We keep getting the same request from our dealers: a proper metal tracked tank chassis for people who build their own robots, metal tracks included. Universities and keen hobbyists buy a bare base and bolt on their own 12 V battery, driver and controller. So we supply the rolling chassis with motors, two front lights and leads ready to plug in. I expect 2,000 a year. It should cost us no more than about $90 to make, or the dealers' margin goes.

It has to carry 7 kg on its deck and weigh no more than 2.5 kg itself. It lives in lab lockers, so keep it within 310 mm long and 310 mm wide. Fully loaded it should do at least 0.2 m/s on the flat, keep going up a 1 in 12 wheelchair ramp, cross 15 mm door thresholds, and spin on the spot on carpet for a few seconds at a time. Builders want to measure travel to 1 mm. Use is dry: indoors and on paved paths. The deck must take a standard servo (40 x 20 mm body, screws on 48 x 10 mm), a 9 g servo (22 x 11.8 mm body, screws 29 mm apart) and plenty of M3 hardware. Dealers do the repairs, so wheels, motors and tracks must come off with hand tools.

We have the usual small shop: lathe, mill, saw, drill press, printers and assembly benches. Our regular suppliers do mouldings, rubber, castings, machined parts, pressings, sheet metal, wire and headed parts, springs, circuit boards, plating, anodising and painting. Catalogue motors and hardware are no problem.

---

## What the tracks must pull

I size everything at the limits: 2.5 kg of chassis plus 7 kg of load is 9.5 kg, or 93 N. I assume a rolling resistance of 0.1 for a small pinned track, and a grip of 1.0 on carpet.

- Flat: 0.1 x 93 = 9.3 N, or 4.7 N a track.
- 1 in 12 ramp: 9.3 + 93/12 = 17 N, or 8.5 N a track.
- Spin on carpet, with 172 mm of track on the floor and the tracks 226 mm apart: 93 x 172 / (4 x 226) + 4.7 = 22 N a track.

The spin is the hardest case, and it grows with ground length over gauge. That argues for a short, wide stance.

## Where the sprocket goes

| Choice | Option | Result |
|---|---|---|
| Sprocket | Low, as the last wheel of the row | Vehicle weight lands on an overhung gearbox shaft; a 37 mm gearbox hangs at best 16 mm off the floor |
| | Raised behind the row, mirroring the front idler | About 322 mm long; over the limit |
| | **Above the row** | 274 mm long; no ground load on the motor |
| Gearing | 50 rpm | 0.125 m/s; too slow |
| | 200 rpm, same motor | 0.175 N m rated, 7.3 N a track; fails the ramp |
| | **100 rpm** | Meets both |
| Links | Milled | 164 a chassis; at one minute each, 2.7 hours, which alone uses up the $90 |
| | Aluminium die casting | Lighter, but 1.5 mm pin holes are too fine to core reliably |
| | **Zinc die casting** | Cores the holes; heavier |
| Wheels | Turned in one piece | 20,000 wheels a year cut from thick bar |
| | **Two stamped discs on standoffs** | One die makes both discs |

Each side has four 48 mm road wheels at 55 mm pitch, with 7 mm between their rims. A fifth wheel, the idler, stands 34 mm higher at the front, so the track meets a threshold as a 34° ramp. The side plates end 21 mm above the floor.

The price of the high sprocket is its wrap: about 29° with the runs taut, less than two teeth's pitch.

## Drive: needed against available

The sprocket has 20 teeth for a 7.5 mm track pitch. It feeds 150 mm a turn on a pitch radius of 24 mm.

| Case | Torque a side |
|---|---|
| Flat | 0.11 N m |
| Ramp | 0.20 N m |
| Spin on carpet | 0.54 N m |
| Motor, rated / stalled | 0.35 / 1.2 N m |

A stock 37 mm offset gearmotor for 12 V does this. Two lie end to end between the plates, taking 131 of 154 mm with encoders and plugs.

At stall a track pulls 1.2 / 0.024 = 50 N. The sprocket hangs on the 6 mm output shaft, 30 mm beyond the gearbox boss: 50 x 30 / 21 mm³ = 71 MPa, or 86 MPa with the torque, easy for plain steel. Fatigue at the circlip's groove is still to be worked out from the motor's sheet. How long the bush inside lasts is to be tested.

A turned hub stops on the shaft's end, which sets the sprocket in line with the wheels. Its M4 set screw, at 1.2 N m, presses with about 1.5 kN. Friction at 0.15 then holds about 1.2 N m, and the shaft's flat backs it up. D holes let each toothed disc go on in one position only, so the two rows of teeth line up.

## Frame against a stalled track

A stalled track can load an end wheel with both runs, up to 100 N, centred 33 mm outside the side plate.

- **Side plate.** Beside the idler's foot the arm is about 27 mm deep. At 3 mm thick, 100 x 34.5 / 40.5 mm³ = 85 MPa. At 2 mm it would be 189 MPa, against a yield of 193 MPa for 5052-H32.
- **Axle.** Its 4.98 mm journal sees 100 x 11.1 / 12.1 mm³ = 92 MPa, about a third of 6061-T6's yield.
- **Deck.** With 69 N in the middle of a 140 mm span and about 119 mm of metal left between openings, 2.5 mm sheet sees a mean of 19 MPa. I estimate peaks of 80 MPa at the openings.

Aluminium is chosen on mass. Steel of equal stiffness weighs about twice as much, adding nearly 0.5 kg to a 0.45 kg frame and taking the chassis to about 2.8 kg.

## Track and wheels

Each track has 82 links, 45 mm wide. Teeth pass through two openings in each link and push on its hinge barrels. Two rows of guide horns run between the wheel discs with 0.5 mm of play a side. The rear axle stands in a slot with 6 mm of travel. That takes up nearly 12 mm of track, more than one link, so there is always a setting between adding and removing one.

## Pieces and how they are made

| Piece | Material | Process | What it asks of the shape |
|---|---|---|---|
| Deck | 5052-H32, 2.5 mm | Laser, bend, anodise | Reliefs beside the lamp panel |
| Side plates | 5052-H32, 3 mm | Laser, bend, drill, anodise | One flat blank, bent either way |
| Wheel discs | 5052-H32, 2 mm | Stamp, ream | Flat; bearing seat reamed |
| Sprocket discs | 5052-H32, 2 mm | Stamp | Two alike but for the D hole |
| Axles | 6061-T6 hexagon | Turn, tap | Foot keeps the bar's hexagon |
| Hubs | 6061-T6 | Turn, ream, mill | Flats and set screw face one way |
| Links | Zinc | Die-cast, tumble | Draft; pin holes cored from both sides |
| Pins | Stainless 304 | Cold-head, knurl | Head, knurl and point on one wire |
| Encoder boards | FR4 | Etch, place, reflow | Slots for the motor's tags |

Bought: gearmotors, thermal cut-outs, MF95ZZ flanged bearings, brass standoffs, lamps, screws, magnets, and 3 mm pitch connectors rated 5 A.

## Leads

Each encoder board sits on the back of its motor and sends six cores through one keyed plug. A thermal cut-out is bonded to the motor's can, and its two leads are soldered to pads on the board, in series with the fuse. A tie on the gearbox takes any pull. The cores run along the side plate, up, and across under the deck. Lamp leads run rearward under the deck. All four leads end in plugs clipped under its rear.

## Assembly and repair

Wheels, sprockets and motors are built first, then each side plate with its running gear. The deck joins the sides with four M3 screws and lock nuts. Tracks are pinned flat, laid round and closed with a last pin, and the rear axles are pushed back to 3 mm of sag.

To repair, draw one pin and open the track. A wheel is then held by one M3 screw. A motor needs the sprocket and hub off and its lead unclipped, then four M3 screws. A drawn pin is replaced, not reused.

## Check against the brief

Two safety needs are still missed: the motors' thermal cut-outs have no temperature yet, and the kit has no warning that a jammed track may start again by itself. A stall test has to set the temperature and the warning has to be added, as the weak spots below say; the chassis can't be released without both.

- **310 x 310 mm:** met; 274 long, 278 with the rear axles fully back, and 272 wide over the pin heads.
- **2.5 kg:** not shown yet; 2.1 kg nominal, but a piece-by-piece estimate gives 2.3 kg, only 8% under the limit, so weigh the first one before release. The tracks are the heaviest item.
- **7 kg on the deck:** mean stress is 19 MPa with the load in the middle; peaks at the openings, and loads near the deck's ends, are to be tested.
- **0.2 m/s loaded:** 0.227 m/s at the assumed resistance; to be tested.
- **Ramp:** 0.20 of 0.35 N m rated at the same resistance; to be tested.
- **15 mm threshold:** clearance met at 21 mm; the climb under load is to be tested.
- **Spin on carpet:** above rated torque but under half of stall, so for short spells only; to be tested. A warm motor's resettable fuse or thermal cut-out may cut in.
- **1 mm of travel:** resolution met, as 180 pulses a turn give 0.83 mm; the error from track slip and from backlash at a reversal is to be tested.
- **12 V, lights, servos, M3 hardware:** met with 12 V motors, two lamps, servo openings of 41 x 20.5 and 25 x 12 mm, screws 48 x 10 and 29 mm apart, and 45 free M3 holes. The lamps are rated to 12 V only; ask their maker whether they bear a full battery.
- **Hand-tool repair:** not shown yet; only screws hold the wheels and motors, but the track has to be opened first, and drawing its pressed pin by hand is to be tried before release.
- **Dry use:** nothing has to keep water out, but only the bearings are shielded; how fast grit from paved paths wears the links and pins is to be tested.
- **$90:** not costed; price the pieces at 2,000 a year, and the work of pressing 164 pins a chassis, before release. Stamped discs, one cast link, stock motors and a shared side-plate blank serve it.

Weak spots, all open and to be settled before release:

- With so little wrap, the track might jump teeth at stall; test it at 3 mm of sag.
- At stall I estimate 160 MPa beside an axle's foot and nearly 2° of toe at the end wheels. The yield is 193 MPa; a stalled run has to show that the plate springs back and the track stays on.
- The output bush carries the sprocket alone, so its wear needs a life test.
- The fuse is only sure to trip at 1.95 A, against 2 A stalled at 12 V, so with a slightly flat battery it may not cut off a jammed motor. So each motor has a thermal cut-out on its can, in series with the fuse; a stall test has to set its temperature, low enough to prevent burns and fire, and it may shorten spins on carpet. The cut-out closes again as it cools, and the track may then start by itself, so the buyer's main switch must be off before anyone clears a jam. The kit has no warning that says so yet, and needs one.
- There is no brake. With the power off, the ramp pulls a loaded chassis down with 7.8 N, against the assumed 9.3 N of rolling resistance and the motors' own friction. A straight line through 0.7 A at 0.35 N m and 2 A at 1.2 N m puts that friction at 0.11 N m a motor, or 2 x 0.11 / 0.024 = 9 N; that the chassis stays put is to be tested on the ramp before release.

design.py (build123d, millimetres) builds the pieces and their assembly, and ends with product, the parts list, where each made piece names the folder of its shop programs. Its other words: bodies: what moves as one, the first standing still; joins: how the copies of a body hold; joints: a tree, each at 0 in the pose drawn; loops: pins that close a linkage; couples: gears, screws, belts and cables; rolls: how it runs on the floor; cables: drawn only; order: each copy with the way it comes from, and how far; show: about six seconds of the product at work; along: threaded on before the wire is fixed; carries: the load of its use; yearly: how many are made in a year; spec: the ratings, loads, sizes and flows of such a product; drives: what moves each axis; tools: tool points with their payload. Part 1 of 2:

FILE: design.py
"""Full-metal tracked chassis. The lamps face -x, the left track lies at -y."""
import cmath
from itertools import accumulate
from math import acos, asin, copysign, cos, degrees, hypot, pi, radians, sin, sqrt, tan

from build123d import *


# Frame
DECK_T, DECK_TOP = 2.5, 110
DECK_L, DECK_W, DECK_CORNER = 187, 153, 10
DECK_SCREW_X, DECK_SCREW_Y = 59.5, 70
SPARE_SCREW_X = 31
M3_HOLE, M4_HOLE, BOARD_HOLE = 3.2, 4.3, 2.5
M3_FREE = 3.4  # ISO 273 medium, for the motor's and the tabs' screws
PANEL_W, PANEL_L, PANEL_CORNER = 113, 25.5, 10
PANEL_ROOT_X, PANEL_BEND, PANEL_RADIUS = -92, 70, 4
RELIEF_W, RELIEF_END_X = 6, -90  # wide and round, for the panel draws the payload's moment through its root
LAMP_Y, LAMP_DROP, LAMP_HOLE = 31, 11, 10.2

# Deck pattern: in all four quarters, on both sides, or once
QUARTER_HOLES = [(85.5, 67), (DECK_SCREW_X, DECK_SCREW_Y), (SPARE_SCREW_X, DECK_SCREW_Y), (10, DECK_SCREW_Y),
                 (DECK_SCREW_X, 46), (SPARE_SCREW_X, 46), (53, 65), (38, 65), (53, 51), (38, 51)]
PAIRED_HOLES = {M3_HOLE: [(-75.5, 42.5), (-16, 42.5), (54.5, 7), (25.5, 0), (50, 0), (59.5, 0)],
                BOARD_HOLE: [(-60.5, 21.5), (-15.5, 21.5), (27, 10.5), (40.5, 10.5), (40.5, 0), (33.5, 3.5), (33.5, 10.5), (33.5, 17.5)],
                7: [(-69, 32)], 8: [(-45.5, 37.5)], 12: [(71, 0)], 14.5: [(0, 45)]}
SINGLE_HOLES = [(-60.5, 27), (-15.5, 27), (-48.5, 20), (-22, 20), (-37.5, -11), (-56, -24.5), (-36.5, -24.5), (-29.5, -24.5), (-22, -24.5)]
SLOT_W = 3.2
QUARTER_SLOTS = [((84, 54), (72, 66)), ((85.5, -41), (85.5, 41))]
PAIRED_SLOTS = [((-9, 59.5), (9, 59.5)), ((21, 34), (39, 34)), ((-44.5, -14), (-44.5, 14))]
SERVO_X, SERVO_OPENING, SERVO_SCREWS = 7.5, (20.5, 41), (10, 48)  # standard-size hobby servo
MICRO_X, MICRO_OPENING, MICRO_SCREWS = -72.5, (12, 25), 29  # 9 g micro servo
OPENING_CORNER = 1

# Side plates
WALL_Y = 80  # outer face
WALL_HALF, WALL_BOTTOM = 70, 21
WALL_T, WALL_RADIUS = 3, 4  # the arms bear a stalled track's pull
TAB_W, TAB_GAP, TAB_CORNER = 20, 45, 3  # width and corners
SILL_BEND = 30  # between the tabs the wall ends so far round its bend
NOSE_R, KNEE_R, NECK_R = 8, 10, 12
ARM_RISE, ARM_FALL = 17, 41  # slopes of the idler's arm
TAIL_R, TAIL_RISE = 15, 20
GRID_AT, GRID_PITCH, GRID_COUNT = (24, 82), 8, (5, 2)
ARM_SLOT_X, ARM_SLOT_Z, ARM_SLOT_L, ARM_SLOT_LEAN = (-87.5, -78.5, -69.5), 52, 16, 102
TAKE_IN, TAKE_UP = 1.5, 4.5  # the last wheel slides so far forward and back: 12 of track, more than one link

# Running gear
TRACK_Y, SHEET = 113, 2
WHEEL_D, WHEEL_Z, WHEEL_X, WHEEL_PITCH, ROAD_WHEELS = 48, 29, -64.5, 55, 4
IDLER_REACH, IDLER_RISE = 61, 34
SPROCKET_X, SPROCKET_Z = -33.5, 78.5
TEETH, TIP_D, TIP_ROUND = 20, 53, 0.6
SEAT_PLAY, BACKLASH = 0.04, 0.25  # under a barrel, and on each side of it for the pins' play
WINDOW_R, WINDOW_ANGLE, WINDOW_CORNER = (11.5, 19), 66, 1.5
STANDOFF_R, INDEX_R, INDEX_D = 9.5, 17.5, 3
WHEEL_GAP, SPROCKET_GAP, STANDOFF_AF = 17, 23, 5
WHEEL_CLOCK = {-1: (32, 51, 125, 199, 75), 1: (210, 20, 140, 65, 280)}  # index holes, from the idler back
SPROCKET_CLOCK = 308

# Wheel bearing MF95ZZ and its axle
BEARING_BORE, BEARING_D, BEARING_W, RING_D = 5, 9, 3, 6
BEARING_FLANGE_D, BEARING_FLANGE = 10.2, 0.6
SEAT_D, SEAT_LEAD = 8.99, 0.2  # N7 seat; its flange keeps the bearing in
FOOT_AF, FOOT_L = 13, 6  # a hexagon, for the spanner, spreads the wheel's moment over the plate
AXLE_D, AXLE_STEP_D, AXLE_STEP, JOURNAL_D, END_FLOAT = 10, 6, 0.6, 4.98, 0.4
AXLE_SHOULDER = TRACK_Y - WHEEL_GAP / 2 - SHEET - BEARING_FLANGE - WALL_Y
AXLE_L = AXLE_SHOULDER + WHEEL_GAP + 2 * (SHEET + BEARING_FLANGE) + END_FLOAT
EDGE = 0.3  # lead-in chamfers
M4_TAP, M4_DRILL, M3_TAP, M3_DRILL = 9, 11.5, 7, 8.5  # depths

# Gearmotor: the stock 37 mm offset spur type for 12 V and 100 rpm, with the sizes and ratings of its own sheet
GEARBOX_D, GEARBOX_L, GEARBOX_PCD, SHAFT_OFFSET = 37, 24, 31, 7
BOSS_D, BOSS_H, SHAFT_D, SHAFT_FLAT, SHAFT_L, FLAT_L = 12, 6, 6, 5.5, 15, 12
CAN_D, CAN_L, CAN_WALL, CAP_L = 34.5, 30.8, 1, 3
ROTOR_D, ROTOR_L, ROTOR_SHAFT, PINION_D = 22, 18, 2, 5
REAR_BOSS_D, REAR_BOSS_H, TAG_SPAN, TAG, TAG_H = 10, 2.5, 22, (3, 0.5), 6
VOLTS, RPM, RATED, STALL, STALL_AMPS = 12, 100, 0.35, 1.2, 2
RATIO = 90
MOTOR_END = GEARBOX_L + CAN_L
MOTOR_THREADS, MOTOR_SCREWS = range(30, 360, 60), (30, 150, 210, 330)  # the screws enter 3, short of the gears

# Drive hub
HUB_START, COLLAR_D, COLLAR_L = 84, 15, 11
BARREL_HOLE, BARREL_HOLE_FLAT, SPIGOT_HOLE, SPIGOT_HOLE_FLAT, DISC_PLAY = 11, 4.6, 7, 2.9, 0.2  # D holes of the inner and the outer disc
BARREL_D, BARREL_FLAT = BARREL_HOLE - DISC_PLAY, BARREL_HOLE_FLAT - DISC_PLAY / 2
SPIGOT_D, SPIGOT_FLAT = SPIGOT_HOLE - DISC_PLAY, SPIGOT_HOLE_FLAT - DISC_PLAY / 2
HUB_SHOULDER = TRACK_Y + SPROCKET_GAP / 2 - HUB_START
HUB_L = HUB_SHOULDER + SHEET - 0.3  # short of the outer disc's face, so that the screw clamps the disc on the shoulder
HUB_BORE_L = WALL_Y - WALL_T + BOSS_H + SHAFT_L - HUB_START  # its flat floor stops on the shaft's end, with the sprocket in line with the wheels
SHAFT_PLAY, SET_SCREW_L = 0.02, 5
HUB_TAP, HUB_DRILL, HUB_WASHER_T = 11, 13.5, 2  # a thick washer bridges the spigot

# Encoder and leads
BOARD_D, BOARD_T, TONGUE_L, TONGUE_W, BOARD_BORE, TAG_SLOT = 30, 1.6, 21, 23, 4, (3.6, 1)
MAGNET_D, MAGNET_T, MAGNET_GAP, MAGNET_BORE = 14, 3, 2.5, 2.05
WAY_PITCH, SOCKET_X, SOCKET_BACK, SOCKET_L, SOCKET_H, SOCKET_TAIL = 3, 12, 1, 9.9, 4.4, 3.18  # Micro-Fit 3.0, single row
SOCKET_PIN_HOLE, PEG_X, PEG_SPAN, PEG_HOLE = 1.02, 4.32, 10.7, 3
PLUG_L, SHROUD_L, SILO, SILO_L = 8, 17, 2.5, 6
CATCH_X, CATCH_L, CATCH_H, LATCH_W, LATCH_T, BARB = 3.5, 2, 1.2, 3.4, 0.8, 0.7
CLIP_L, CLIP_W, CLIP_T = 12, 21, 1.2
PARK_X, MOTOR_PARK_Y, LAMP_PARK_Y = 68, 18, 43
CORE_D, CORE_ANGLE = 1.3, 4.6  # 22 AWG; the six cores lie side by side on the gearbox
RISER_X, RISER_Y, RISER_BEND, CROSSING_Z = 50, 71, 9, 100  # the way of a motor's lead
TIE_W, TIE_T, TIE_HEAD, TIE_BACK = 2.5, 1, (3.6, 5, 4.7), 19  # the tie stands so far behind the gearbox's face
CUTOUT_L, CUTOUT_W, CUTOUT_T, CUTOUT_BACK = 20, 7.5, 3.5, 5  # the thermal cut-out lies so far from the can's rear end
CUTOUT_LEAD_Y, CUTOUT_PAD = 2, (-7.5, 8.5)  # its leads, and their pads on the encoder board

# Lamp
LAMP_FLANGE_D, LAMP_FLANGE, LAMP_D, LAMP_H, LENS_D, LENS_DOME = 18, 1.5, 13.5, 6, 10, 2.5
REFLECTOR_D, REFLECTOR_RIM, LED_D = 5, 5, 3.5  # the cup's floor, the height of its rim, and the diode in it
LAMP_STEM_D, LAMP_STEM_L, LAMP_NUT_AF, LAMP_NUT_H = 10, 14, 14, 3  # M10 x 1

# Track link: x from its own pin to the next, y across, z toward the wheels
PITCH, LINK_W, KNUCKLE_R, TREAD_H = 7.5, 45, 1.8, 3.2
PLATE_T, HINGE_GAP, SIDE_GAP, DRAFT = 1.1, 0.3, 0.3, 2
KNUCKLE_STEPS = (4, 9.2, 15.8, 19.2)  # where the knuckles change from one pin to the other
TOOTH_WAY = 3.2
GROUSER_W, GROUSER_END, TREAD_DRAFT = 1.4, 4, 3
RIB_W, RIB_H, RIB_Y = 1.2, 2.4, (0, 5.5, 18.2)  # grouser and ribs have no root radii
HORN_Y, HORN_BASE, HORN_TIP, HORN_H, HORN_LEAN = 6.6, (3, 2.8), (1.5, 1.3), 6, 0.3
PIN_D, PIN_HOLE, PIN_HEAD_D, PIN_HEAD = 1.4, 1.5, 2.4, 0.6  # shank and hole
HOLE_PITCH = PITCH - (PIN_HOLE - PIN_D) / 2  # short by the next pin's play, so that the pulled track has the sprocket's pitch
KNURL_D, KNURL_L, KNURL_LEAD, CAP_GROOVE = 1.6, 3, 0.3, 1.7
PIN_TIP_D, PIN_POINT, HOLE_LEAD = 0.8, 0.8, 0.25  # the point draws the knuckles into line
TRACK_LINKS, BASE_LINKS = 82, 23  # in the loop, and on the floor
CREST_PIN, CREST_ANGLE = 52, 83  # the pin on top of the sprocket, counted from the front of the floor run
LINK_BEND = (-54, 42)  # outward and inward, until the links meet

FEED = TEETH * PITCH  # of track, in one turn of the sprocket
PITCH_R = PITCH / 2 / sin(pi / TEETH)
RUN_R = WHEEL_D / 2 + KNUCKLE_R
PIN_Z = WHEEL_Z - RUN_R
FIRST_FREE = 2  # the first pin of the floor run that lies flat all through a pitch of travel
RING_Y = (SPROCKET_GAP + SHEET) / 2
SPINE = (KNUCKLE_R + HINGE_GAP, PITCH - KNUCKLE_R - HINGE_GAP)
ROAD = [(WHEEL_X + k * WHEEL_PITCH, WHEEL_Z) for k in range(ROAD_WHEELS)]
IDLER = (WHEEL_X - IDLER_REACH * cos(radians(IDLER_RISE)), WHEEL_Z + IDLER_REACH * sin(radians(IDLER_RISE)))
AXLES = [IDLER, *ROAD]
UP = (Align.CENTER, Align.CENTER, Align.MIN)
DOWN = (Align.CENTER, Align.CENTER, Align.MAX)


def polar(r, angle):
    return r * cos(radians(angle)), r * sin(radians(angle))


def tap_hole(d, pitch, tapped, drilled):
    """A blind thread from z = 0 downward, with the tap drill's hole and point below it."""
    core = (d - pitch) / 2
    with BuildPart(mode=Mode.PRIVATE) as hole:
        with BuildSketch(Plane.XZ):
            Polygon((0, 0), (0, -drilled - core / tan(radians(59))), (core, -drilled), (core, -tapped), (d / 2, -tapped), (d / 2, 0), align=None)
        revolve()
    return hole.part


# ---------------------------------------------------------------- frame
def deck_holes():
    """Diameter: places."""
    holes = {d: {(x, s * y) for x, y in at for s in (-1, 1)} for d, at in PAIRED_HOLES.items()}
    holes[M3_HOLE] |= {(r * x, s * y) for x, y in QUARTER_HOLES for r in (-1, 1) for s in (-1, 1)}
    holes[BOARD_HOLE] |= set(SINGLE_HOLES)
    return {d: sorted(at) for d, at in holes.items()}


def deck_sketch():
    """The flat of the deck, up to the root of the lamp panel."""
    slots = [(ends, r, s) for ends in QUARTER_SLOTS for r in (-1, 1) for s in (-1, 1)] + [(ends, 1, s) for ends in PAIRED_SLOTS for s in (-1, 1)]
    with BuildSketch(mode=Mode.PRIVATE) as flat:
        RectangleRounded(DECK_L, DECK_W, DECK_CORNER)
        with Locations((PANEL_ROOT_X, 0)):
            Rectangle(DECK_CORNER, PANEL_W + RELIEF_W, align=(Align.MAX, Align.CENTER), mode=Mode.SUBTRACT)
        with Locations(*[(RELIEF_END_X, s * (PANEL_W + RELIEF_W) / 2) for s in (-1, 1)]):
            SlotOverall(DECK_CORNER, RELIEF_W, align=(Align.MAX, Align.CENTER), mode=Mode.SUBTRACT)
        for d, places in deck_holes().items():
            with Locations(*places):
                Circle(d / 2, mode=Mode.SUBTRACT)
        for a, b in sorted({tuple(sorted((r * x, s * y) for x, y in ends)) for ends, r, s in slots}):
            SlotCenterPoint((Vector(a) + Vector(b)) / 2, b, SLOT_W, mode=Mode.SUBTRACT)
        with Locations((SERVO_X, 0)):
            RectangleRounded(*SERVO_OPENING, OPENING_CORNER, mode=Mode.SUBTRACT)
            with GridLocations(SERVO_SCREWS[0], 0, 2, 1):
                SlotCenterToCenter(SERVO_SCREWS[1], M3_HOLE, rotation=90, mode=Mode.SUBTRACT)
        with Locations((MICRO_X, 0)):
            RectangleRounded(*MICRO_OPENING, OPENING_CORNER, mode=Mode.SUBTRACT)
            SlotCenterToCenter(MICRO_SCREWS, BOARD_HOLE, rotation=90, mode=Mode.SUBTRACT)
    return flat.sketch


def panel_sketch():
    """The lamp panel, running toward -x from the end of its bend."""
    with BuildSketch(mode=Mode.PRIVATE) as panel:
        Rectangle(PANEL_L, PANEL_W, align=(Align.MAX, Align.CENTER))
        fillet(panel.vertices().group_by(Axis.X)[0], PANEL_CORNER)
        with Locations((-LAMP_DROP, -LAMP_Y), (-LAMP_DROP, LAMP_Y)):
            Circle(LAMP_HOLE / 2, mode=Mode.SUBTRACT)
    return panel.sketch


PANEL_AXIS = Axis((PANEL_ROOT_X, 0, -PANEL_RADIUS), (0, -1, 0))
PANEL = Pos(PANEL_AXIS.position) * Rot(0, -PANEL_BEND, 0) * Pos(0, 0, PANEL_RADIUS)  # its inner face


def make_deck():
    with BuildPart() as deck:
        extrude(deck_sketch(), amount=DECK_T, dir=(0, 0, 1))
        with BuildSketch(Plane.YZ.offset(PANEL_ROOT_X)):
            Rectangle(PANEL_W, DECK_T, align=(Align.CENTER, Align.MIN))
        revolve(axis=PANEL_AXIS, revolution_arc=PANEL_BEND)
        with BuildSketch(Plane(PANEL)):
            add(panel_sketch())
        extrude(amount=DECK_T)
    return deck.part


BEND_Z = DECK_TOP - DECK_T - WALL_T - WALL_RADIUS  # where the wall starts to bend
WALL_AXIS = Axis((0, WALL_RADIUS, BEND_Z), (-1, 0, 0))
TAB_L = WALL_HALF - TAB_GAP / 2
TAB_X = (WALL_HALF + TAB_GAP / 2) / 2
# Every hole of the deck that lies over a tab goes on through it.
TAB_HOLES = [(s * x, WALL_Y - WALL_T - y, DECK_TOP - DECK_T) for x, y in QUARTER_HOLES if abs(x - TAB_X) < TAB_L / 2 and y > WALL_Y - TAB_W for s in (-1, 1)]


def wall_sketch():
    """The upright part of a side plate in (x, z), up to the start of its bend."""
    slot = Vector(ROAD[-1]) + Vector((TAKE_UP - TAKE_IN) / 2, 0)
    stern = Vector(slot.X, WALL_BOTTOM + TAIL_R)
    upper, lower, tail = (Vector(IDLER) + Vector(polar(NOSE_R, 90 + ARM_RISE)), Vector(IDLER) + Vector(polar(NOSE_R, 270 - ARM_FALL)),
                          stern + Vector(polar(TAIL_R, 90 - TAIL_RISE)))
    front_neck = Vector(-WALL_HALF, upper.Y + (-WALL_HALF - upper.X) * tan(radians(ARM_RISE)))
    rear_neck = Vector(WALL_HALF, tail.Y + (tail.X - WALL_HALF) * tan(radians(TAIL_RISE)))
    knee = Vector(lower.X + (lower.Y - WALL_BOTTOM) / tan(radians(ARM_FALL)), WALL_BOTTOM)
    heel = Vector(stern.X, WALL_BOTTOM)
    with BuildSketch(mode=Mode.PRIVATE) as wall:
        with BuildLine():
            Polyline(tail, rear_neck, (WALL_HALF, BEND_Z), (-WALL_HALF, BEND_Z), front_neck, upper)
            ThreePointArc(upper, Vector(IDLER) - Vector(NOSE_R, 0), lower)
            Polyline(lower, knee, heel)
            ThreePointArc(heel, stern + Vector(TAIL_R, 0), tail)
        make_face()
        for corner, r in ((front_neck, NECK_R), (rear_neck, NECK_R), (knee, KNEE_R)):
            fillet(wall.vertices().sort_by_distance(corner)[0], r)
        with Locations(*AXLES[:-1]):
            Circle(M4_HOLE / 2, mode=Mode.SUBTRACT)
        with Locations(slot):
            SlotCenterToCenter(TAKE_IN + TAKE_UP, M4_HOLE, mode=Mode.SUBTRACT)
        with Locations((SPROCKET_X, SPROCKET_Z)):
            Circle(BOSS_D / 2 + 0.15, mode=Mode.SUBTRACT)  # pilots the gearbox's boss
        with Locations((SPROCKET_X, SPROCKET_Z - SHAFT_OFFSET)):
            with Locations(*[polar(GEARBOX_PCD / 2, angle) for angle in MOTOR_SCREWS]):
                Circle(M3_FREE / 2, mode=Mode.SUBTRACT)
        with Locations(GRID_AT):
            with GridLocations(GRID_PITCH, GRID_PITCH, *GRID_COUNT):
                Circle(M3_HOLE / 2, mode=Mode.SUBTRACT)
        with Locations(*[(x, ARM_SLOT_Z) for x in ARM_SLOT_X]):
            SlotOverall(ARM_SLOT_L, SLOT_W, rotation=ARM_SLOT_LEAN, mode=Mode.SUBTRACT)
    return wall.sketch


def tabs_sketch():
    """The two tabs under the deck, running toward +y from the end of their bend."""
    with BuildSketch(mode=Mode.PRIVATE) as tabs:
        with Locations((-TAB_X, 0), (TAB_X, 0)):
            Rectangle(TAB_L, TAB_W - WALL_T - WALL_RADIUS, align=(Align.CENTER, Align.MIN))
        fillet(tabs.vertices().group_by(Axis.Y)[-1], TAB_CORNER)
    return tabs.sketch


def make_left_side_plate():
    """Its inner face lies on y = 0."""
    with BuildPart() as plate:
        with BuildSketch(Plane.XZ):
            add(wall_sketch())
        extrude(amount=WALL_T, dir=(0, -1, 0))
        with BuildSketch(Plane.XY.offset(BEND_Z)):
            with Locations((-TAB_X, 0), (TAB_X, 0)):
                Rectangle(TAB_L, WALL_T, align=(Align.CENTER, Align.MAX))
        revolve(axis=WALL_AXIS, revolution_arc=90)
        with BuildSketch(Plane.XY.offset(BEND_Z)):
            Rectangle(TAB_GAP, WALL_T, align=(Align.CENTER, Align.MAX))
        revolve(axis=WALL_AXIS, revolution_arc=SILL_BEND)
        with BuildSketch(Plane((0, WALL_RADIUS, BEND_Z + WALL_RADIUS))):
            add(tabs_sketch())
        extrude(amount=WALL_T)
        with Locations(*TAB_HOLES):
            Hole(M3_FREE / 2, WALL_T)
    return plate.part


def make_right_side_plate():
    with BuildPart() as plate:
        mirror(make_left_side_plate(), about=Plane.XZ)
    return plate.part


# ---------------------------------------------------------------- wheels and sprockets
def disc_openings():
    """Windows, screw holes and index hole, the same in wheel and sprocket discs."""
    with BuildSketch(mode=Mode.PRIVATE) as window:
        Circle(WINDOW_R[1])
        Circle(WINDOW_R[0], mode=Mode.SUBTRACT)
        Polygon((0, 0), polar(WHEEL_D, -WINDOW_ANGLE / 2), polar(WHEEL_D, WINDOW_ANGLE / 2), align=None, mode=Mode.INTERSECT)
        fillet([v for v in window.vertices() if abs(v.Y) > 1], WINDOW_CORNER)
    with BuildSketch(mode=Mode.PRIVATE) as openings:
        with PolarLocations(0, 3, 60):
            add(window.sketch)
        with PolarLocations(STANDOFF_R, 3):
            Circle(M3_HOLE / 2)
        with Locations((INDEX_R, 0)):
            Circle(INDEX_D / 2)
    return openings.sketch


def make_wheel_disc():
    with BuildPart() as disc:
        with BuildSketch():
            Circle(WHEEL_D / 2)
            add(disc_openings(), mode=Mode.SUBTRACT)
        extrude(amount=SHEET)
        with Locations((0, 0, SHEET)):
            CounterSinkHole(SEAT_D / 2, SEAT_D / 2 + SEAT_LEAD, counter_sink_angle=90)
    return disc.part


def sprocket_sketch():
    """Each gap is a seat for a hinge barrel; its flanks are the arcs on which the next barrels swing in."""
    seat, step, shift = KNUCKLE_R + SEAT_PLAY, 360 / TEETH, degrees(BACKLASH / PITCH_R)
    first = (CREST_ANGLE - SPROCKET_CLOCK) % step
    swing, root, tip = PITCH - seat, PITCH_R - seat, TIP_D / 2
    spread = degrees(2 * asin(sqrt((swing ** 2 - (tip - PITCH_R) ** 2) / (4 * tip * PITCH_R))))
    with BuildSketch(mode=Mode.PRIVATE) as disc:
        with BuildLine():
            for gap in (first + k * step for k in range(TEETH)):
                RadiusArc(polar(root, gap - shift), polar(root, gap + shift), -root)
                for s in (-1, 1):
                    angle = gap + s * shift
                    pin, other = Vector(polar(PITCH_R, angle)), Vector(polar(PITCH_R, angle + s * step))
                    flank = pin + (other - pin) * (seat / PITCH)
                    RadiusArc(polar(root, angle), flank, s * seat)
                    RadiusArc(flank, polar(tip, angle + s * (step - spread)), -s * swing)
                RadiusArc(polar(tip, gap + shift + step - spread), polar(tip, gap - shift + spread), -tip)
        make_face()
        fillet([v for v in disc.vertices() if Vector(v).length > tip - 0.01], TIP_ROUND)
        add(disc_openings(), mode=Mode.SUBTRACT)
    return disc.sketch


def keyed_disc(hole, flat):
    """A sprocket disc with a D hole: it goes on the hub in one position only, with its teeth in line with the other's."""
    with BuildPart() as disc:
        extrude(sprocket_sketch(), amount=SHEET, dir=(0, 0, 1))
        with BuildSketch():
            Circle(hole / 2)
            split(bisect_by=Plane.YZ.offset(flat), keep=Keep.BOTTOM)
        extrude(amount=SHEET, mode=Mode.SUBTRACT)
    return disc.part


def make_inner_sprocket_disc():
    return keyed_disc(BARREL_HOLE, BARREL_HOLE_FLAT)


def make_outer_sprocket_disc():
    return keyed_disc(SPIGOT_HOLE, SPIGOT_HOLE_FLAT)


def make_wheel_axle():
    """Its foot, which seats on the side plate, lies on z = 0."""
    with BuildPart() as axle:
        with BuildSketch():
            RegularPolygon(FOOT_AF / 2, 6, major_radius=False)
        extrude(amount=FOOT_L)
        Cylinder(AXLE_D / 2, AXLE_SHOULDER - AXLE_STEP, align=UP)
        chamfer(axle.edges().group_by(Axis.Z)[-1], EDGE)
        Cylinder(AXLE_STEP_D / 2, AXLE_SHOULDER, align=UP)  # touches the inner ring only
        Cylinder(JOURNAL_D / 2, AXLE_L, align=UP)
        chamfer(axle.edges().group_by(Axis.Z)[-1], EDGE)
        add(Rot(180, 0, 0) * tap_hole(4, 0.7, M4_TAP, M4_DRILL), mode=Mode.SUBTRACT)
        add(Pos(0, 0, AXLE_L) * tap_hole(3, 0.5, M3_TAP, M3_DRILL), mode=Mode.SUBTRACT)
    return axle.part


def make_drive_hub():
    """The motor's end lies on z = 0; flats and set screw face +x."""
    bore = SHAFT_D / 2
    with BuildPart() as hub:
        Cylinder(COLLAR_D / 2, COLLAR_L, align=UP)
        chamfer(hub.edges().filter_by(GeomType.CIRCLE), EDGE)
        for d, length in ((BARREL_D, HUB_SHOULDER), (SPIGOT_D, HUB_L)):
            Cylinder(d / 2, length, align=UP)
            chamfer(hub.edges().group_by(Axis.Z)[-1], EDGE)
        with Locations((BARREL_FLAT, 0, COLLAR_L), (SPIGOT_FLAT, 0, HUB_SHOULDER)):
            Box(COLLAR_D, COLLAR_D, HUB_L, align=(Align.MIN, Align.CENTER, Align.MIN), mode=Mode.SUBTRACT)
        with BuildSketch(Plane.XZ):  # H7 bore for the 6 mm D shaft
            Polygon((0, 0), (bore + EDGE, 0), (bore, EDGE), (bore, HUB_BORE_L), (0, HUB_BORE_L), align=None)
        revolve(mode=Mode.SUBTRACT)
        add(Pos(0, 0, HUB_L) * tap_hole(4, 0.7, HUB_TAP, HUB_DRILL), mode=Mode.SUBTRACT)
        with BuildSketch(Plane.YZ):  # M4
            with Locations((0, COLLAR_L / 2)):
                Circle(4 / 2)
        extrude(amount=COLLAR_D, mode=Mode.SUBTRACT)
    return hub.part


# ---------------------------------------------------------------- track
def both_sides(half):
    """A closed outline from the points of its +y half."""
    return [*half, *[(x, -y) for x, y in reversed(half)]]


def drafted(outline, heights, base, draft):
    """A prism on a square-cornered outline that narrows by the draft on either side of the height base."""
    corners = [Vector(p) for p in outline]
    ways_in = [Vector(0, 0, 1).cross((b - a).normalized()) for a, b in zip(corners, corners[1:] + corners[:1])]
    turn = 1 if sum(a.cross(b).Z for a, b in zip(corners, corners[1:] + corners[:1])) > 0 else -1
    rings = [[p + (ways_in[k - 1] + ways_in[k]) * (turn * abs(z - base) * tan(radians(draft))) + Vector(0, 0, z) for k, p in enumerate(corners)] for z in heights]
    walls = [(low[k - 1], low[k], high[k], high[k - 1]) for low, high in zip(rings, rings[1:]) for k in range(len(corners))]
    return Solid(Shell([Face(Wire.make_polygon(loop)) for loop in (rings[0], *walls, rings[-1])]))


def link_plan():
    """Five knuckles on the link's own pin, four on the next, and two ways for the sprocket's teeth."""
    front, back, g = -KNUCKLE_R - 1, PITCH + KNUCKLE_R + 1, SIDE_GAP / 2
    a, b, c, d = KNUCKLE_STEPS
    near, far = RING_Y - TOOTH_WAY / 2, RING_Y + TOOTH_WAY / 2
    return both_sides([(front, a - g), (SPINE[0], a - g), (SPINE[0], b + g), (front, b + g), (front, c - g), (SPINE[0], c - g), (SPINE[0], d + g),
                       (front, d + g), (front, LINK_W / 2), (SPINE[1], LINK_W / 2), (SPINE[1], d - g), (back, d - g), (back, c + g), (SPINE[1], c + g),
                       (SPINE[1], far), (-KNUCKLE_R / 2, far), (-KNUCKLE_R / 2, near), (SPINE[1], near), (SPINE[1], b - g), (back, b - g), (back, a + g), (SPINE[1], a + g)])


def link_body():
    """The link without its holes, as the die's two halves form it; they part on the plane of the pins."""
    plate, x0 = KNUCKLE_R - PLATE_T, SPINE[0] + 0.1
    near, far, end = RING_Y - TOOTH_WAY / 2 - 0.1, RING_Y + TOOTH_WAY / 2 + 0.1, LINK_W / 2 - 0.5
    x1, jog, stub = x0 + GROUSER_W, KNUCKLE_R - 0.2, SPINE[1] - 0.1
    with BuildPart() as link:
        with BuildSketch(Plane.XZ):
            with Locations((0, 0), (PITCH, 0)):
                Circle(KNUCKLE_R)
            Polygon((0, 0), (KNUCKLE_R, 0), (SPINE[0], plate), (SPINE[1], plate), (PITCH - KNUCKLE_R, 0), (PITCH, 0), (PITCH, KNUCKLE_R), (0, KNUCKLE_R), align=None)
        extrude(amount=LINK_W, both=True)
        add(drafted(link_plan(), (-TREAD_H, 0, TREAD_H), 0, DRAFT), mode=Mode.INTERSECT)
        with Locations((0, -RING_Y, 0), (0, RING_Y, 0)):  # the barrels that the teeth push on
            Cylinder(KNUCKLE_R, TOOTH_WAY + RIB_W, rotation=(90, 0, 0))
        # the middle knuckle is a cap over the pin, open to the ground
        with Locations((-KNUCKLE_R / 2, 0, 0)):
            Box(3 * KNUCKLE_R, 2 * KNUCKLE_STEPS[0], KNUCKLE_R + 1, align=DOWN, mode=Mode.SUBTRACT)
        Cylinder(CAP_GROOVE / 2, 2 * KNUCKLE_STEPS[0], rotation=(90, 0, 0), mode=Mode.SUBTRACT)
        # the grouser steps round the ways of the teeth
        grouser = both_sides([(x0, near - RIB_W), (jog - GROUSER_W, near - RIB_W), (jog - GROUSER_W, far + RIB_W), (x0, far + RIB_W), (x0, end), (x1, end),
                              (x1, far + RIB_W), (stub, far + RIB_W), (stub, far), (jog, far), (jog, near), (stub, near), (stub, near - RIB_W), (x1, near - RIB_W)])
        add(drafted(grouser, (-TREAD_H, plate), plate, TREAD_DRAFT))
        with BuildSketch(Plane.YZ):  # its ends slope up
            for s in (-1, 1):
                Polygon((s * (end - GROUSER_END), -TREAD_H), (s * LINK_W / 2, -TREAD_H), (s * LINK_W / 2, -KNUCKLE_R - 0.1), align=None)
        extrude(amount=PITCH, mode=Mode.SUBTRACT)
        with BuildSketch(Plane.XY.offset(plate)):
            with Locations(*[(x0 + GROUSER_W / 2, y) for y in sorted({s * y for y in RIB_Y for s in (-1, 1)})]):
                Rectangle(stub - x0 - GROUSER_W / 2, RIB_W, align=(Align.MIN, Align.CENTER))
        extrude(amount=RIB_H + plate, dir=(0, 0, -1), taper=TREAD_DRAFT)
        for s in (-1, 1):  # guide horns, which run between the wheel's discs
            with BuildSketch(Plane((PITCH / 2, s * HORN_Y, KNUCKLE_R))):
                RectangleRounded(*HORN_BASE, 0.5)
            with BuildSketch(Plane((PITCH / 2, s * (HORN_Y + HORN_LEAN), KNUCKLE_R + HORN_H))):
                RectangleRounded(*HORN_TIP, 0.5)
            loft()
    return link.part


# Each hole: its x, and the y of its mouth on the outermost knuckle
PIN_BORES = ((0, LINK_W / 2), (HOLE_PITCH, KNUCKLE_STEPS[-1] - SIDE_GAP / 2))


def make_track_link():
    with BuildPart() as link:
        add(link_body())
        for x, mouth in PIN_BORES:
            for s in (-1, 1):
                with Locations(Plane((x, s * mouth, 0), z_dir=(0, s, 0))):
                    CounterSinkHole(PIN_HOLE / 2, PIN_HOLE / 2 + HOLE_LEAD, mouth, counter_sink_angle=90)
    return link.part


PIN_L = LINK_W - 0.2


def make_track_pin():
    """The underside of its head lies on z = 0; the knurl grips the outermost knuckle of its own link."""
    with BuildPart() as pin:
        Cylinder(PIN_D / 2, PIN_L - PIN_POINT, align=DOWN)
        with Locations((0, 0, -PIN_L)):
            Cone(PIN_TIP_D / 2, PIN_D / 2, PIN_POINT, align=UP)
        Cylinder(KNURL_D / 2, KNURL_L, align=DOWN)
        with Locations((0, 0, -KNURL_L)):
            Cone(PIN_D / 2, KNURL_D / 2, KNURL_LEAD, align=DOWN)
        Cylinder(PIN_HEAD_D / 2, PIN_HEAD, align=UP)
        fillet(pin.edges().group_by(Axis.Z)[-1], EDGE)
    return pin.part


# The lie of the track. Places in the side view are complex numbers, x + z j.
def taut(pin, wheel, way):
    """The next pin of a link that is pulled against a wheel, which it rounds counter-clockwise (way 1) or clockwise (-1)."""
    reach, rim = complex(*wheel) - pin, hypot(RUN_R, PITCH / 2)
    tangent = asin(min(RUN_R / abs(reach), 1))
    riding = acos(min((abs(reach) ** 2 + PITCH ** 2 - rim ** 2) / (2 * PITCH * abs(reach)), 1))
    after = pin + cmath.rect(PITCH, cmath.phase(reach) - way * max(tangent, riding))
    return after if after.imag > PIN_Z else complex(pin.real + way * sqrt(PITCH ** 2 - (pin.imag - PIN_Z) ** 2), PIN_Z)


def hanging(a, b, links):
    """The pins from a to b of an upper run, which sags on an arc."""
    low, high = 0, 0.2
    while high - low > 1e-9:
        bend = (low + high) / 2
        low, high = (bend, high) if PITCH * sin(links * bend / 2) / sin(bend / 2) > abs(b - a) else (low, bend)
    bend = copysign(bend, (b - a).real)
    steps = [cmath.rect(PITCH, cmath.phase(b - a) + (k - (links - 1) / 2) * bend) for k in range(links)]
    return list(accumulate(steps, initial=a))


def half_track(start, links, wheels, way, crest):
    """From a pin on the floor round the wheels of one end, and along the upper run to the crest of the sprocket."""
    pins, seats = [start], [complex(SPROCKET_X, SPROCKET_Z) + complex(*polar(PITCH_R, crest - way * k * 360 / TEETH)) for k in range(4)]
    while pins[-1].imag < wheels[-1][1] + WHEEL_D / 3:
        pins.append(min((taut(pins[-1], wheel, way) for wheel in wheels if abs(complex(*wheel) - pins[-1]) < 2 * RUN_R or wheel == wheels[-1]),
                        key=lambda p: way * cmath.phase((p - pins[-1]) / (complex(*wheels[-1]) - pins[-1]))))
    seated = 0
    while True:
        run = hanging(pins[-1], seats[seated], links + 1 - len(pins) - seated)
        if run[1].imag < taut(pins[-1], wheels[-1], way).imag:
            pins.append(taut(pins[-1], wheels[-1], way))
        elif run[-2].imag < seats[seated + 1].imag:
            seated += 1
        else:
            return pins + run[1:] + seats[:seated][::-1]


def track_pins(travel=0):
    """Every pin's place after the track has run so far forward: along the floor to the rear, over the sprocket, down round the idler."""
    passed, rest = divmod(travel + PITCH / 2, PITCH)
    start = complex((ROAD[0][0] + ROAD[-1][0] - BASE_LINKS * PITCH) / 2 + FIRST_FREE * PITCH + rest - PITCH / 2, PIN_Z)
    crest = CREST_ANGLE + (rest / PITCH - 0.5) * 360 / TEETH
    rear = half_track(start, CREST_PIN - FIRST_FREE, ROAD[-1:], 1, crest)
    front = half_track(start, TRACK_LINKS - CREST_PIN + FIRST_FREE, [ROAD[0], IDLER], -1, crest)
    loop = rear + front[-2:0:-1]
    return [loop[(k - FIRST_FREE + int(passed)) % TRACK_LINKS] for k in range(TRACK_LINKS)]


# ---------------------------------------------------------------- bought parts
def make_cap_screw(d, length):
    """ISO 4762."""
    head, key = {3: (5.5, 2.5), 4: (7, 3)}[d]
    with BuildPart() as screw:
        Cylinder(head / 2, d, align=UP)
        chamfer(screw.edges().group_by(Axis.Z)[-1], d / 11)
        Cylinder(d / 2, length, align=DOWN)
        chamfer(screw.edges().group_by(Axis.Z)[0], 0.12 * d)
        with BuildSketch(Plane.XY.offset(d)):
            RegularPolygon(key / 2, 6, major_radius=False)
        extrude(amount=-0.55 * d, mode=Mode.SUBTRACT)
    return screw.part


def make_button_screw(d, length):
    """ISO 7380."""
    rim, height, key = 0.95 * d, 0.55 * d, {3: 2, 4: 2.5}[d]
    crown, land, point = 0.62 * key, 0.15 * height, 0.12 * d
    with BuildPart() as screw:
        with BuildSketch(Plane.XZ):
            with BuildLine():
                Polyline((crown, height), (0, height), (0, -length), (d / 2 - point, -length), (d / 2, point - length), (d / 2, 0), (rim, 0), (rim, land))
                RadiusArc((rim, land), (crown, height), -1.1 * d)
            make_face()
        revolve()
        with BuildSketch(Plane.XY.offset(height)):
            RegularPolygon(key / 2, 6, major_radius=False)
        extrude(amount=-0.35 * d, mode=Mode.SUBTRACT)
    return screw.part


def make_set_screw():
    """ISO 4026 M4 x 5."""
    with BuildPart() as screw:
        Cylinder(4 / 2, SET_SCREW_L, align=DOWN)
        chamfer(screw.edges().group_by(Axis.Z)[0], 0.48)
        with BuildSketch():
            RegularPolygon(2 / 2, 6, major_radius=False)
        extrude(amount=-2, mode=Mode.SUBTRACT)
    return screw.part


def make_washer(bore, d, thickness):
    with BuildPart() as washer:
        Cylinder(d / 2, thickness, align=UP)
        Hole(bore / 2)
    return washer.part


def make_hexagon(across, length, thread):
    """A standoff or panel nut, threaded right through."""
    with BuildPart() as hexagon:
        Cylinder(0.59 * across, length, align=UP)
        chamfer(hexagon.edges().filter_by(GeomType.CIRCLE), 0.08 * across)
        with BuildSketch():
            RegularPolygon(across / 2, 6, major_radius=False)
        extrude(amount=length, mode=Mode.INTERSECT)
        Hole(thread / 2)
    return hexagon.part


def make_lock_nut():
    """ISO 10511 M3."""
    with BuildPart() as nut:
        Cylinder(2.6, 4, align=UP)
        fillet(nut.edges().group_by(Axis.Z)[-1], 0.5)
        add(make_hexagon(5.5, 2.4, 3))
        Hole(3 / 2)
    return nut.part


def make_bearing_outer():
    """The flange's underside lies on z = 0."""
    with BuildPart() as ring:
        with Locations((0, 0, BEARING_FLANGE)):
            Cylinder(BEARING_D / 2, BEARING_W, align=DOWN)
            chamfer(ring.edges().group_by(Axis.Z)[0], 0.15)
            Cylinder(BEARING_FLANGE_D / 2, BEARING_FLANGE, align=DOWN)
        Hole(RING_D / 2 + 0.03)
        with Locations((0, 0, BEARING_FLANGE), (0, 0, BEARING_FLANGE - BEARING_W)):  # the shields lie below the faces
            Cylinder(BEARING_D / 2 - 0.5, 0.4, mode=Mode.SUBTRACT)
    return ring.part


def make_bearing_inner():
    with BuildPart() as ring:
        with Locations((0, 0, BEARING_FLANGE)):
            Cylinder(RING_D / 2, BEARING_W, align=DOWN)
        Hole(BEARING_BORE / 2)
    return ring.part


# The gearbox's face lies on z = 0, its shaft on the z axis, and the motor's axis SHAFT_OFFSET toward -y.
MOTOR_AXIS = Pos(0, -SHAFT_OFFSET, 0)
GEARBOX_THREAD, BUSH_PLAY = 4, 0.03


def make_gearbox():
    with BuildPart() as box:
        with Locations(MOTOR_AXIS):
            Cylinder(GEARBOX_D / 2, GEARBOX_L, align=DOWN)
            chamfer(box.edges().filter_by(GeomType.CIRCLE), EDGE)
            with Locations((0, 0, -GEARBOX_THREAD - 1)):  # room of the spur stages
                Cylinder(GEARBOX_D / 2 - 0.8, GEARBOX_L - GEARBOX_THREAD - 3, align=DOWN, mode=Mode.SUBTRACT)
            with Locations((0, 0, -GEARBOX_L)):
                Cylinder(ROTOR_SHAFT / 2 + BUSH_PLAY, 2, align=UP, mode=Mode.SUBTRACT)
            with Locations(*[polar(GEARBOX_PCD / 2, angle) for angle in MOTOR_THREADS]):
                Cylinder(3 / 2, GEARBOX_THREAD, align=DOWN, mode=Mode.SUBTRACT)
        Cylinder(BOSS_D / 2, BOSS_H, align=UP)
        chamfer(box.edges().group_by(Axis.Z)[-1], EDGE)
        Cylinder(SHAFT_D / 2 + BUSH_PLAY, 2 * (GEARBOX_THREAD + 1), mode=Mode.SUBTRACT)
    return box.part


def make_output_shaft():
    """With its last gear inside the box and its circlip outside; the flat faces +x."""
    with BuildPart() as shaft:
        with Locations((0, 0, BOSS_H + SHAFT_L)):
            Cylinder((SHAFT_D - SHAFT_PLAY) / 2, BOSS_H + SHAFT_L + GEARBOX_L - 2.1, align=DOWN)
            chamfer(shaft.edges().group_by(Axis.Z)[-1], 0.5)
            with Locations((SHAFT_FLAT - SHAFT_D / 2, 0, 0)):
                Box(SHAFT_D, SHAFT_D, FLAT_L, align=(Align.MIN, Align.CENTER, Align.MAX), mode=Mode.SUBTRACT)
        with Locations((0, 0, -GEARBOX_THREAD - 1.1)):
            Cylinder(10, 4, align=DOWN)
        with Locations((0, 0, 2.1 - GEARBOX_L)):
            Cylinder(SHAFT_OFFSET - PINION_D / 2 - 0.1, 5, align=UP)
        with Locations((0, 0, BOSS_H + 0.1)):
            Cylinder(4, 0.6, align=UP)
    return shaft.part


def make_motor_can():
    """On the motor's axis, its front on z = 0; two field magnets line it."""
    with BuildPart() as can:
        Cylinder(CAN_D / 2, CAN_L, align=DOWN)
        fillet(can.edges().group_by(Axis.Z)[-1], CAN_WALL)
        with Locations((0, 0, -CAN_WALL)):
            Cylinder(CAN_D / 2 - CAN_WALL, CAN_L, align=DOWN, mode=Mode.SUBTRACT)
        Hole(ROTOR_SHAFT / 2 + BUSH_PLAY)
        with BuildSketch(Plane.XY.offset(-CAP_L)):
            Circle(CAN_D / 2 - CAN_WALL)
            Circle(ROTOR_D / 2 + 0.5, mode=Mode.SUBTRACT)
            Rectangle(CAN_D, ROTOR_D / 2, mode=Mode.SUBTRACT)
        extrude(amount=-ROTOR_L)
    return can.part


def make_end_cap():
    """The brush holder; its outer face lies on z = 0, with the rear bush and the two tags on it."""
    with BuildPart() as cap:
        Cylinder(CAN_D / 2 - CAN_WALL, CAP_L, align=DOWN)
        Cylinder(REAR_BOSS_D / 2, REAR_BOSS_H, align=UP)
        Hole(ROTOR_SHAFT / 2 + BUSH_PLAY)
        with GridLocations(0, TAG_SPAN, 1, 2):
            Box(*TAG, TAG_H, align=UP)
    return cap.part


MAGNET_Z = REAR_BOSS_H + BOARD_T + MAGNET_GAP


def make_rotor():
    """Placed as the can: pinion, armature, commutator and the rear shaft for the magnet."""
    with BuildPart() as rotor:
        with Locations((0, 0, 2.1)):
            Cylinder(PINION_D / 2, 5, align=UP)
            Cylinder(ROTOR_SHAFT / 2, 2.1 + CAN_L + MAGNET_Z + MAGNET_T, align=DOWN)
        with Locations((0, 0, -CAP_L)):
            Cylinder(ROTOR_D / 2, ROTOR_L, align=DOWN)
            Cylinder(PINION_D / 2, CAN_L - 2 * CAP_L - 0.1, align=DOWN)
    return rotor.part


def make_encoder_magnet():
    with BuildPart() as magnet:
        Cylinder(MAGNET_D / 2, MAGNET_T, align=UP)
        Hole(MAGNET_BORE / 2)
    return magnet.part


def make_thermal_cutout():
    """It lies along a can on the z axis, at -x, on a bed of epoxy that takes up the can's curve; its leads leave at z = 0."""
    with BuildPart() as cutout:
        Box(CAN_D / 2 + CUTOUT_T, CUTOUT_W, CUTOUT_L, align=(Align.MAX, Align.CENTER, Align.MAX))
        Cylinder(CAN_D / 2, CUTOUT_L, align=DOWN, mode=Mode.SUBTRACT)
    return cutout.part


def ways(count):
    return [(k - (count - 1) / 2) * WAY_PITCH for k in range(count)]


def board_sketch():
    with BuildSketch(mode=Mode.PRIVATE) as outline:
        Circle(BOARD_D / 2)
        Rectangle(TONGUE_L, TONGUE_W, align=(Align.MIN, Align.CENTER))
        fillet([v for v in outline.vertices() if abs(v.Y) > 1], OPENING_CORNER)
    return outline.sketch


def make_encoder_board():
    with BuildPart() as board:
        extrude(board_sketch(), amount=BOARD_T, dir=(0, 0, 1))
        Hole(BOARD_BORE / 2)
        with BuildSketch():  # the motor's tags locate it
            with GridLocations(0, TAG_SPAN, 1, 2):
                SlotOverall(*TAG_SLOT)
        extrude(amount=BOARD_T, mode=Mode.SUBTRACT)
        with Locations(*[(SOCKET_X, y) for y in ways(6)]):
            Hole(SOCKET_PIN_HOLE / 2)
        with Locations(*[(SOCKET_X + PEG_X, s * PEG_SPAN / 2) for s in (-1, 1)]):
            Hole(PEG_HOLE / 2)
    return board.part


def make_shroud(count, length):
    """A housing that takes a plug: its mouth lies on x = 0 and faces +x, and the latch's catch stands on top."""
    top = SOCKET_H / 2
    with BuildPart() as shroud:
        Box(length, count * WAY_PITCH + 3.6, SOCKET_H, align=(Align.MAX, Align.CENTER, Align.CENTER))
        with BuildSketch(Plane.YZ):
            add(silos(count, 0.05))
        extrude(amount=-SILO_L - 0.2, mode=Mode.SUBTRACT)
        with BuildSketch(Plane.XZ):
            Polygon((-CATCH_X, top), (CATCH_L - CATCH_X, top), (-CATCH_X, top + CATCH_H), align=None)
        extrude(amount=LATCH_W / 2, both=True)
    return shroud.part


def make_socket():
    """It stands on z = 0 with its pins on the y axis and its mouth toward +x."""
    with BuildPart() as socket:
        add(Pos(SOCKET_L - SOCKET_BACK, 0, SOCKET_H / 2) * make_shroud(6, SOCKET_L))
        with Locations(*[(0, y) for y in ways(6)]):
            Cylinder(0.45, SOCKET_TAIL, align=DOWN)
        with Locations(*[(PEG_X, s * PEG_SPAN / 2) for s in (-1, 1)]):
            Cylinder(PEG_HOLE / 2 - 0.05, SOCKET_TAIL, align=DOWN)
    return socket.part


def silos(count, play=0):
    """The contact sleeves of a plug; two cut corners on each key it."""
    with BuildSketch(mode=Mode.PRIVATE) as sleeves:
        with Locations(*[(y, 0) for y in ways(count)]):
            Rectangle(SILO + 2 * play, SILO + 2 * play)
        chamfer(sleeves.vertices().group_by(Axis.Y)[0], 0.6)
    return sleeves.sketch


def make_plug():
    """Its shoulder lies on x = 0, its sleeves point to +x and its wires leave toward -x. A thumb on the latch's tail frees it."""
    top, hook = SOCKET_H / 2, CATCH_X + 0.2
    arm, barb = top + CATCH_H + 0.1, top + CATCH_H - BARB
    with BuildPart() as plug:
        Box(PLUG_L, 6 * WAY_PITCH + 0.8, SOCKET_H, align=(Align.MAX, Align.CENTER, Align.CENTER))
        with BuildSketch(Plane.YZ):
            add(silos(6))
        extrude(amount=SILO_L)
        with BuildSketch(Plane.XZ):
            Polygon((-PLUG_L, arm), (hook, arm), (hook, barb), (hook + LATCH_T / 2, barb), (hook + CATCH_L, arm), (hook + CATCH_L, arm + LATCH_T), (-PLUG_L, arm + LATCH_T), align=None)
            with Locations((-PLUG_L / 2, top)):
                Rectangle(LATCH_T, arm - top, align=(Align.MIN, Align.MIN))
        extrude(amount=LATCH_W / 2, both=True)
    return plug.part


def make_lead_clip():
    """A flat clip; its adhesive back lies on z = 0."""
    with BuildPart() as clip:
        Box(CLIP_L, CLIP_W, SOCKET_H + 2 * CLIP_T, align=DOWN)
        fillet(clip.edges().filter_by(Axis.X).group_by(Axis.Z)[0], CLIP_T / 2)
        with Locations((0, CLIP_T, -CLIP_T)):
            Box(CLIP_L, CLIP_W, SOCKET_H, align=DOWN, mode=Mode.SUBTRACT)
    return clip.part


CORES_R = GEARBOX_D / 2 + CORE_D / 2
CORE_ANGLES = [way / WAY_PITCH * CORE_ANGLE for way in ways(6)]


def make_lead_tie():
    """Drawn round the gearbox, on the z axis, and round the cores that lie along it at +x; its head is at -y."""
    with BuildSketch(mode=Mode.PRIVATE) as bundle:
        rise = CORE_ANGLES[-1] + CORE_ANGLE / 2
        leaves, top = rise + degrees(acos(GEARBOX_D / (GEARBOX_D + 2 * CORE_D))), GEARBOX_D / 2 + CORE_D
        with BuildLine():
            ThreePointArc(polar(GEARBOX_D / 2, leaves), (-GEARBOX_D / 2, 0), polar(GEARBOX_D / 2, -leaves))
            ThreePointArc(polar(top, -rise), (top, 0), polar(top, rise))
            for s in (-1, 1):
                Line(polar(GEARBOX_D / 2, s * leaves), polar(top, s * rise))
        make_face()
    with BuildPart() as tie:
        with BuildSketch():
            offset(bundle.sketch, TIE_T)
            add(bundle.sketch, mode=Mode.SUBTRACT)
        extrude(amount=TIE_W / 2, both=True)
        with Locations(Rot(0, 0, -90) * Pos(GEARBOX_D / 2 + TIE_T / 2, 0, 0)):
            Box(*TIE_HEAD, align=(Align.MIN, Align.CENTER, Align.CENTER))
    return tie.part


def make_lamp_body():
    """The panel's front lies on z = 0."""
    with BuildPart() as lamp:
        Cylinder(LAMP_FLANGE_D / 2, LAMP_FLANGE, align=UP)
        chamfer(lamp.edges().group_by(Axis.Z)[-1], 0.5)
        Cylinder(LAMP_D / 2, LAMP_H, align=UP)
        fillet(lamp.edges().group_by(Axis.Z)[-1], 0.8)
        Cylinder(LAMP_STEM_D / 2, LAMP_STEM_L, align=DOWN)
        chamfer(lamp.edges().group_by(Axis.Z)[0], 0.5)
        with BuildSketch(Plane.XZ):
            Polygon((0, LAMP_FLANGE), (REFLECTOR_D / 2, LAMP_FLANGE), (LENS_D / 2 - 0.5, REFLECTOR_RIM), (LENS_D / 2, REFLECTOR_RIM), (LENS_D / 2, LAMP_H), (0, LAMP_H), align=None)
        revolve(mode=Mode.SUBTRACT)
        with Locations((0, 0, LAMP_FLANGE)):
            Sphere(LED_D / 2)
    return lamp.part


def make_lamp_lens():
    with BuildPart() as lens:
        with BuildSketch(Plane.XZ):
            with BuildLine():
                Polyline((0, LAMP_H + LENS_DOME), (0, REFLECTOR_RIM), (LENS_D / 2, REFLECTOR_RIM), (LENS_D / 2, LAMP_H))
                TangentArc((0, LAMP_H + LENS_DOME), (LENS_D / 2, LAMP_H), tangent=(1, 0))
            make_face()
        revolve()
    return lens.part


# ---------------------------------------------------------------- places
SIDES = {-1: "left", 1: "right"}


def across(side, at, y, clock=0):
    """On the axis through at = (x, z), y from the middle: z points outward, x lies at the angle clock in the side view."""
    c, s = polar(1, clock)
    return Location(Plane((at[0], side * y, at[1]), x_dir=(c, 0, s), z_dir=(0, side, 0)))


FLIP = Rot(180, 0, 0)
WHEELS = [across(s, at, TRACK_Y, clock) for s in SIDES for at, clock in zip(AXLES, WHEEL_CLOCK[s])]
SPROCKETS = [across(s, (SPROCKET_X, SPROCKET_Z), TRACK_Y, SPROCKET_CLOCK) for s in SIDES]
INNER_DISCS, OUTER_DISCS = ([across(-1, (SPROCKET_X, SPROCKET_Z), -s * y - SHEET / 2, SPROCKET_CLOCK) for s in SIDES] for y in (TRACK_Y - RING_Y, TRACK_Y + RING_Y))
AXLE_FEET = [across(s, at, WALL_Y) for s in SIDES for at in AXLES]
HUBS = [across(s, (SPROCKET_X, SPROCKET_Z), HUB_START, SPROCKET_CLOCK) for s in SIDES]
SHAFTS = [across(s, (SPROCKET_X, SPROCKET_Z), WALL_Y - WALL_T, SPROCKET_CLOCK) for s in SIDES]
GEARBOXES = [across(s, (SPROCKET_X, SPROCKET_Z), WALL_Y - WALL_T, 90 + 90 * s) for s in SIDES]
CANS = [place * MOTOR_AXIS * Pos(0, 0, -GEARBOX_L) for place in GEARBOXES]
CAPS = [across(s, (SPROCKET_X, SPROCKET_Z - SHAFT_OFFSET), WALL_Y - WALL_T - MOTOR_END) * FLIP for s in SIDES]
CUTOUTS = [place * Pos(0, 0, -CUTOUT_BACK) for place in CAPS]

TIES = [across(-1, (SPROCKET_X, SPROCKET_Z - SHAFT_OFFSET), -s * (WALL_Y - WALL_T - TIE_BACK)) for s in SIDES]
SOCKETS = [place * Pos(SOCKET_X, 0, REAR_BOSS_H + BOARD_T) for place in CAPS]
BOARD_PLUGS = [place * Pos(SOCKET_L - SOCKET_BACK, 0, SOCKET_H / 2) * Rot(0, 0, 180) for place in SOCKETS]
DECK = Pos(0, 0, DECK_TOP - DECK_T)
LAMPS = [DECK * PANEL * Pos(-LAMP_DROP, s * LAMP_Y, DECK_T) for s in SIDES]
DECK_SCREWS = [Pos(r * DECK_SCREW_X, s * DECK_SCREW_Y, DECK_TOP) for s in SIDES for r in (-1, 1)]
CLIPS = [DECK * Pos(PARK_X + CLIP_L / 2, s * y) * Rot(0, 0, 90 - 90 * s) for y in (MOTOR_PARK_Y, LAMP_PARK_Y) for s in SIDES]
MOTOR_PLUGS, LAMP_PLUGS = ([DECK * Pos(PARK_X + SHROUD_L, s * y, -CLIP_T - SOCKET_H / 2) * FLIP for s in SIDES] for y in (MOTOR_PARK_Y + 1.6, LAMP_PARK_Y))
PINS = track_pins()
LINKS = [Pos(a.real, s * TRACK_Y, a.imag) * Rot(0, -degrees(cmath.phase(b - a)), 0) for s in SIDES for a, b in zip(PINS, PINS[1:] + PINS[:1])]
PIN_HEADS = [across(s, (a.real, a.imag), TRACK_Y + LINK_W / 2) for s in SIDES for a in PINS]


def faces_of(middles, gap, beyond=0):
    """The hull side and the outer side of twin discs, each with z pointing away from the other."""
    return [middle * turn * Pos(0, 0, gap / 2 + beyond) for middle in middles for turn in (FLIP, Location())]


def round_hub(places):
    return [place * spoke for place in places for spoke in PolarLocations(STANDOFF_R, 3).locations]


if __name__ == "__main__":
    wheel_disc, axle, hub = make_wheel_disc(), make_wheel_axle(), make_drive_hub()
    inner_disc, outer_disc = make_inner_sprocket_disc(), make_outer_sprocket_disc()
    link, pin, board = make_track_link(), make_track_pin(), make_encoder_board()
    outer_ring, inner_ring = make_bearing_outer(), make_bearing_inner()
    wheel_standoff, sprocket_standoff = make_hexagon(STANDOFF_AF, WHEEL_GAP, 3), make_hexagon(STANDOFF_AF, SPROCKET_GAP, 3)
    gearbox, shaft, can, end_cap, rotor, magnet = make_gearbox(), make_output_shaft(), make_motor_can(), make_end_cap(), make_rotor(), make_encoder_magnet()
    socket, plug, motor_plug, lamp_plug, clip = make_socket(), make_plug(), make_shroud(6, SHROUD_L), make_shroud(2, SHROUD_L), make_lead_clip()
    lamp, lens, lamp_nut = make_lamp_body(), make_lamp_lens(), make_hexagon(LAMP_NUT_AF, LAMP_NUT_H, LAMP_STEM_D)
    disc_screw, deck_screw, motor_screw = make_cap_screw(3, 8), make_cap_screw(3, 12), make_cap_screw(3, 6)
    hub_screw, end_screw, axle_screw, set_screw = make_cap_screw(4, 12), make_button_screw(3, 6), make_button_screw(4, 10), make_set_screw()
    hub_washer, lock_nut, tie, cutout = make_washer(4.3, 9, HUB_WASHER_T), make_lock_nut(), make_lead_tie(), make_thermal_cutout()
    assembly = Compound(children=[
        DECK * make_deck(),  # Deck-1
        Location((0, WALL_T - WALL_Y, 0)) * make_left_side_plate(),  # Left side plate-1
        Location((0, WALL_Y - WALL_T, 0)) * make_right_side_plate(),  # Right side plate-1
        *[place * deck_screw for place in DECK_SCREWS],  # Deck screw
        *[place * FLIP * Pos(0, 0, DECK_T + WALL_T) * lock_nut for place in DECK_SCREWS],  # Deck nut
        *[place * lamp for place in LAMPS],  # Lamp body
        *[place * lens for place in LAMPS],  # Lamp lens
        *[place * FLIP * Pos(0, 0, DECK_T) * lamp_nut for place in LAMPS],  # Lamp nut
        *[place * gearbox for place in GEARBOXES],  # Gearbox
        *[place * shaft for place in SHAFTS],  # Output shaft
        *[place * can for place in CANS],  # Motor can
        *[place * rotor for place in CANS],  # Motor rotor
        *[place * end_cap for place in CAPS],  # Motor end cap
        *[place * cutout for place in CUTOUTS],  # Thermal cutout
        *[place * MOTOR_AXIS * Pos(*polar(GEARBOX_PCD / 2, a), WALL_T) * motor_screw for place in GEARBOXES for a in MOTOR_SCREWS],  # Motor screw
        *[place * Pos(0, 0, REAR_BOSS_H) * board for place in CAPS],  # Encoder board
        *[place * Pos(0, 0, MAGNET_Z) * magnet for place in CAPS],  # Encoder magnet
        *[place * socket for place in SOCKETS],  # Encoder socket
        *[place * plug for place in BOARD_PLUGS],  # Encoder plug
        *[place * motor_plug for place in MOTOR_PLUGS],  # Motor lead plug
        *[place * lamp_plug for place in LAMP_PLUGS],  # Lamp lead plug
        *[place * clip for place in CLIPS],  # Lead clip
        *[place * tie for place in TIES],  # Lead tie
        *[place * hub for place in HUBS],  # Drive hub
        *[place * Pos(SHAFT_FLAT - SHAFT_D / 2 + SET_SCREW_L, 0, COLLAR_L / 2) * Rot(0, 90, 0) * set_screw for place in HUBS],  # Set screw
        *[place * inner_disc for place in INNER_DISCS],  # Inner sprocket disc
        *[place * outer_disc for place in OUTER_DISCS],  # Outer sprocket disc
        *[place * Pos(0, 0, -SPROCKET_GAP / 2) * sprocket_standoff for place in round_hub(SPROCKETS)],  # Sprocket standoff
        *[place * Pos(0, 0, SPROCKET_GAP / 2 + SHEET) * hub_washer for place in SPROCKETS],  # Hub washer
        *[place * Pos(0, 0, SPROCKET_GAP / 2 + SHEET + HUB_WASHER_T) * hub_screw for place in SPROCKETS],  # Hub screw
        *[place * axle for place in AXLE_FEET],  # Wheel axle
        *[place * FLIP * Pos(0, 0, WALL_T) * axle_screw for place in AXLE_FEET],  # Axle screw
        *[place * wheel_disc for place in faces_of(WHEELS, WHEEL_GAP)],  # Wheel disc
        *[place * outer_ring for place in faces_of(WHEELS, WHEEL_GAP, SHEET)],  # Bearing outer ring
        *[place * inner_ring for place in faces_of(WHEELS, WHEEL_GAP, SHEET)],  # Bearing inner ring
        *[place * Pos(0, 0, -WHEEL_GAP / 2) * wheel_standoff for place in round_hub(WHEELS)],  # Wheel standoff
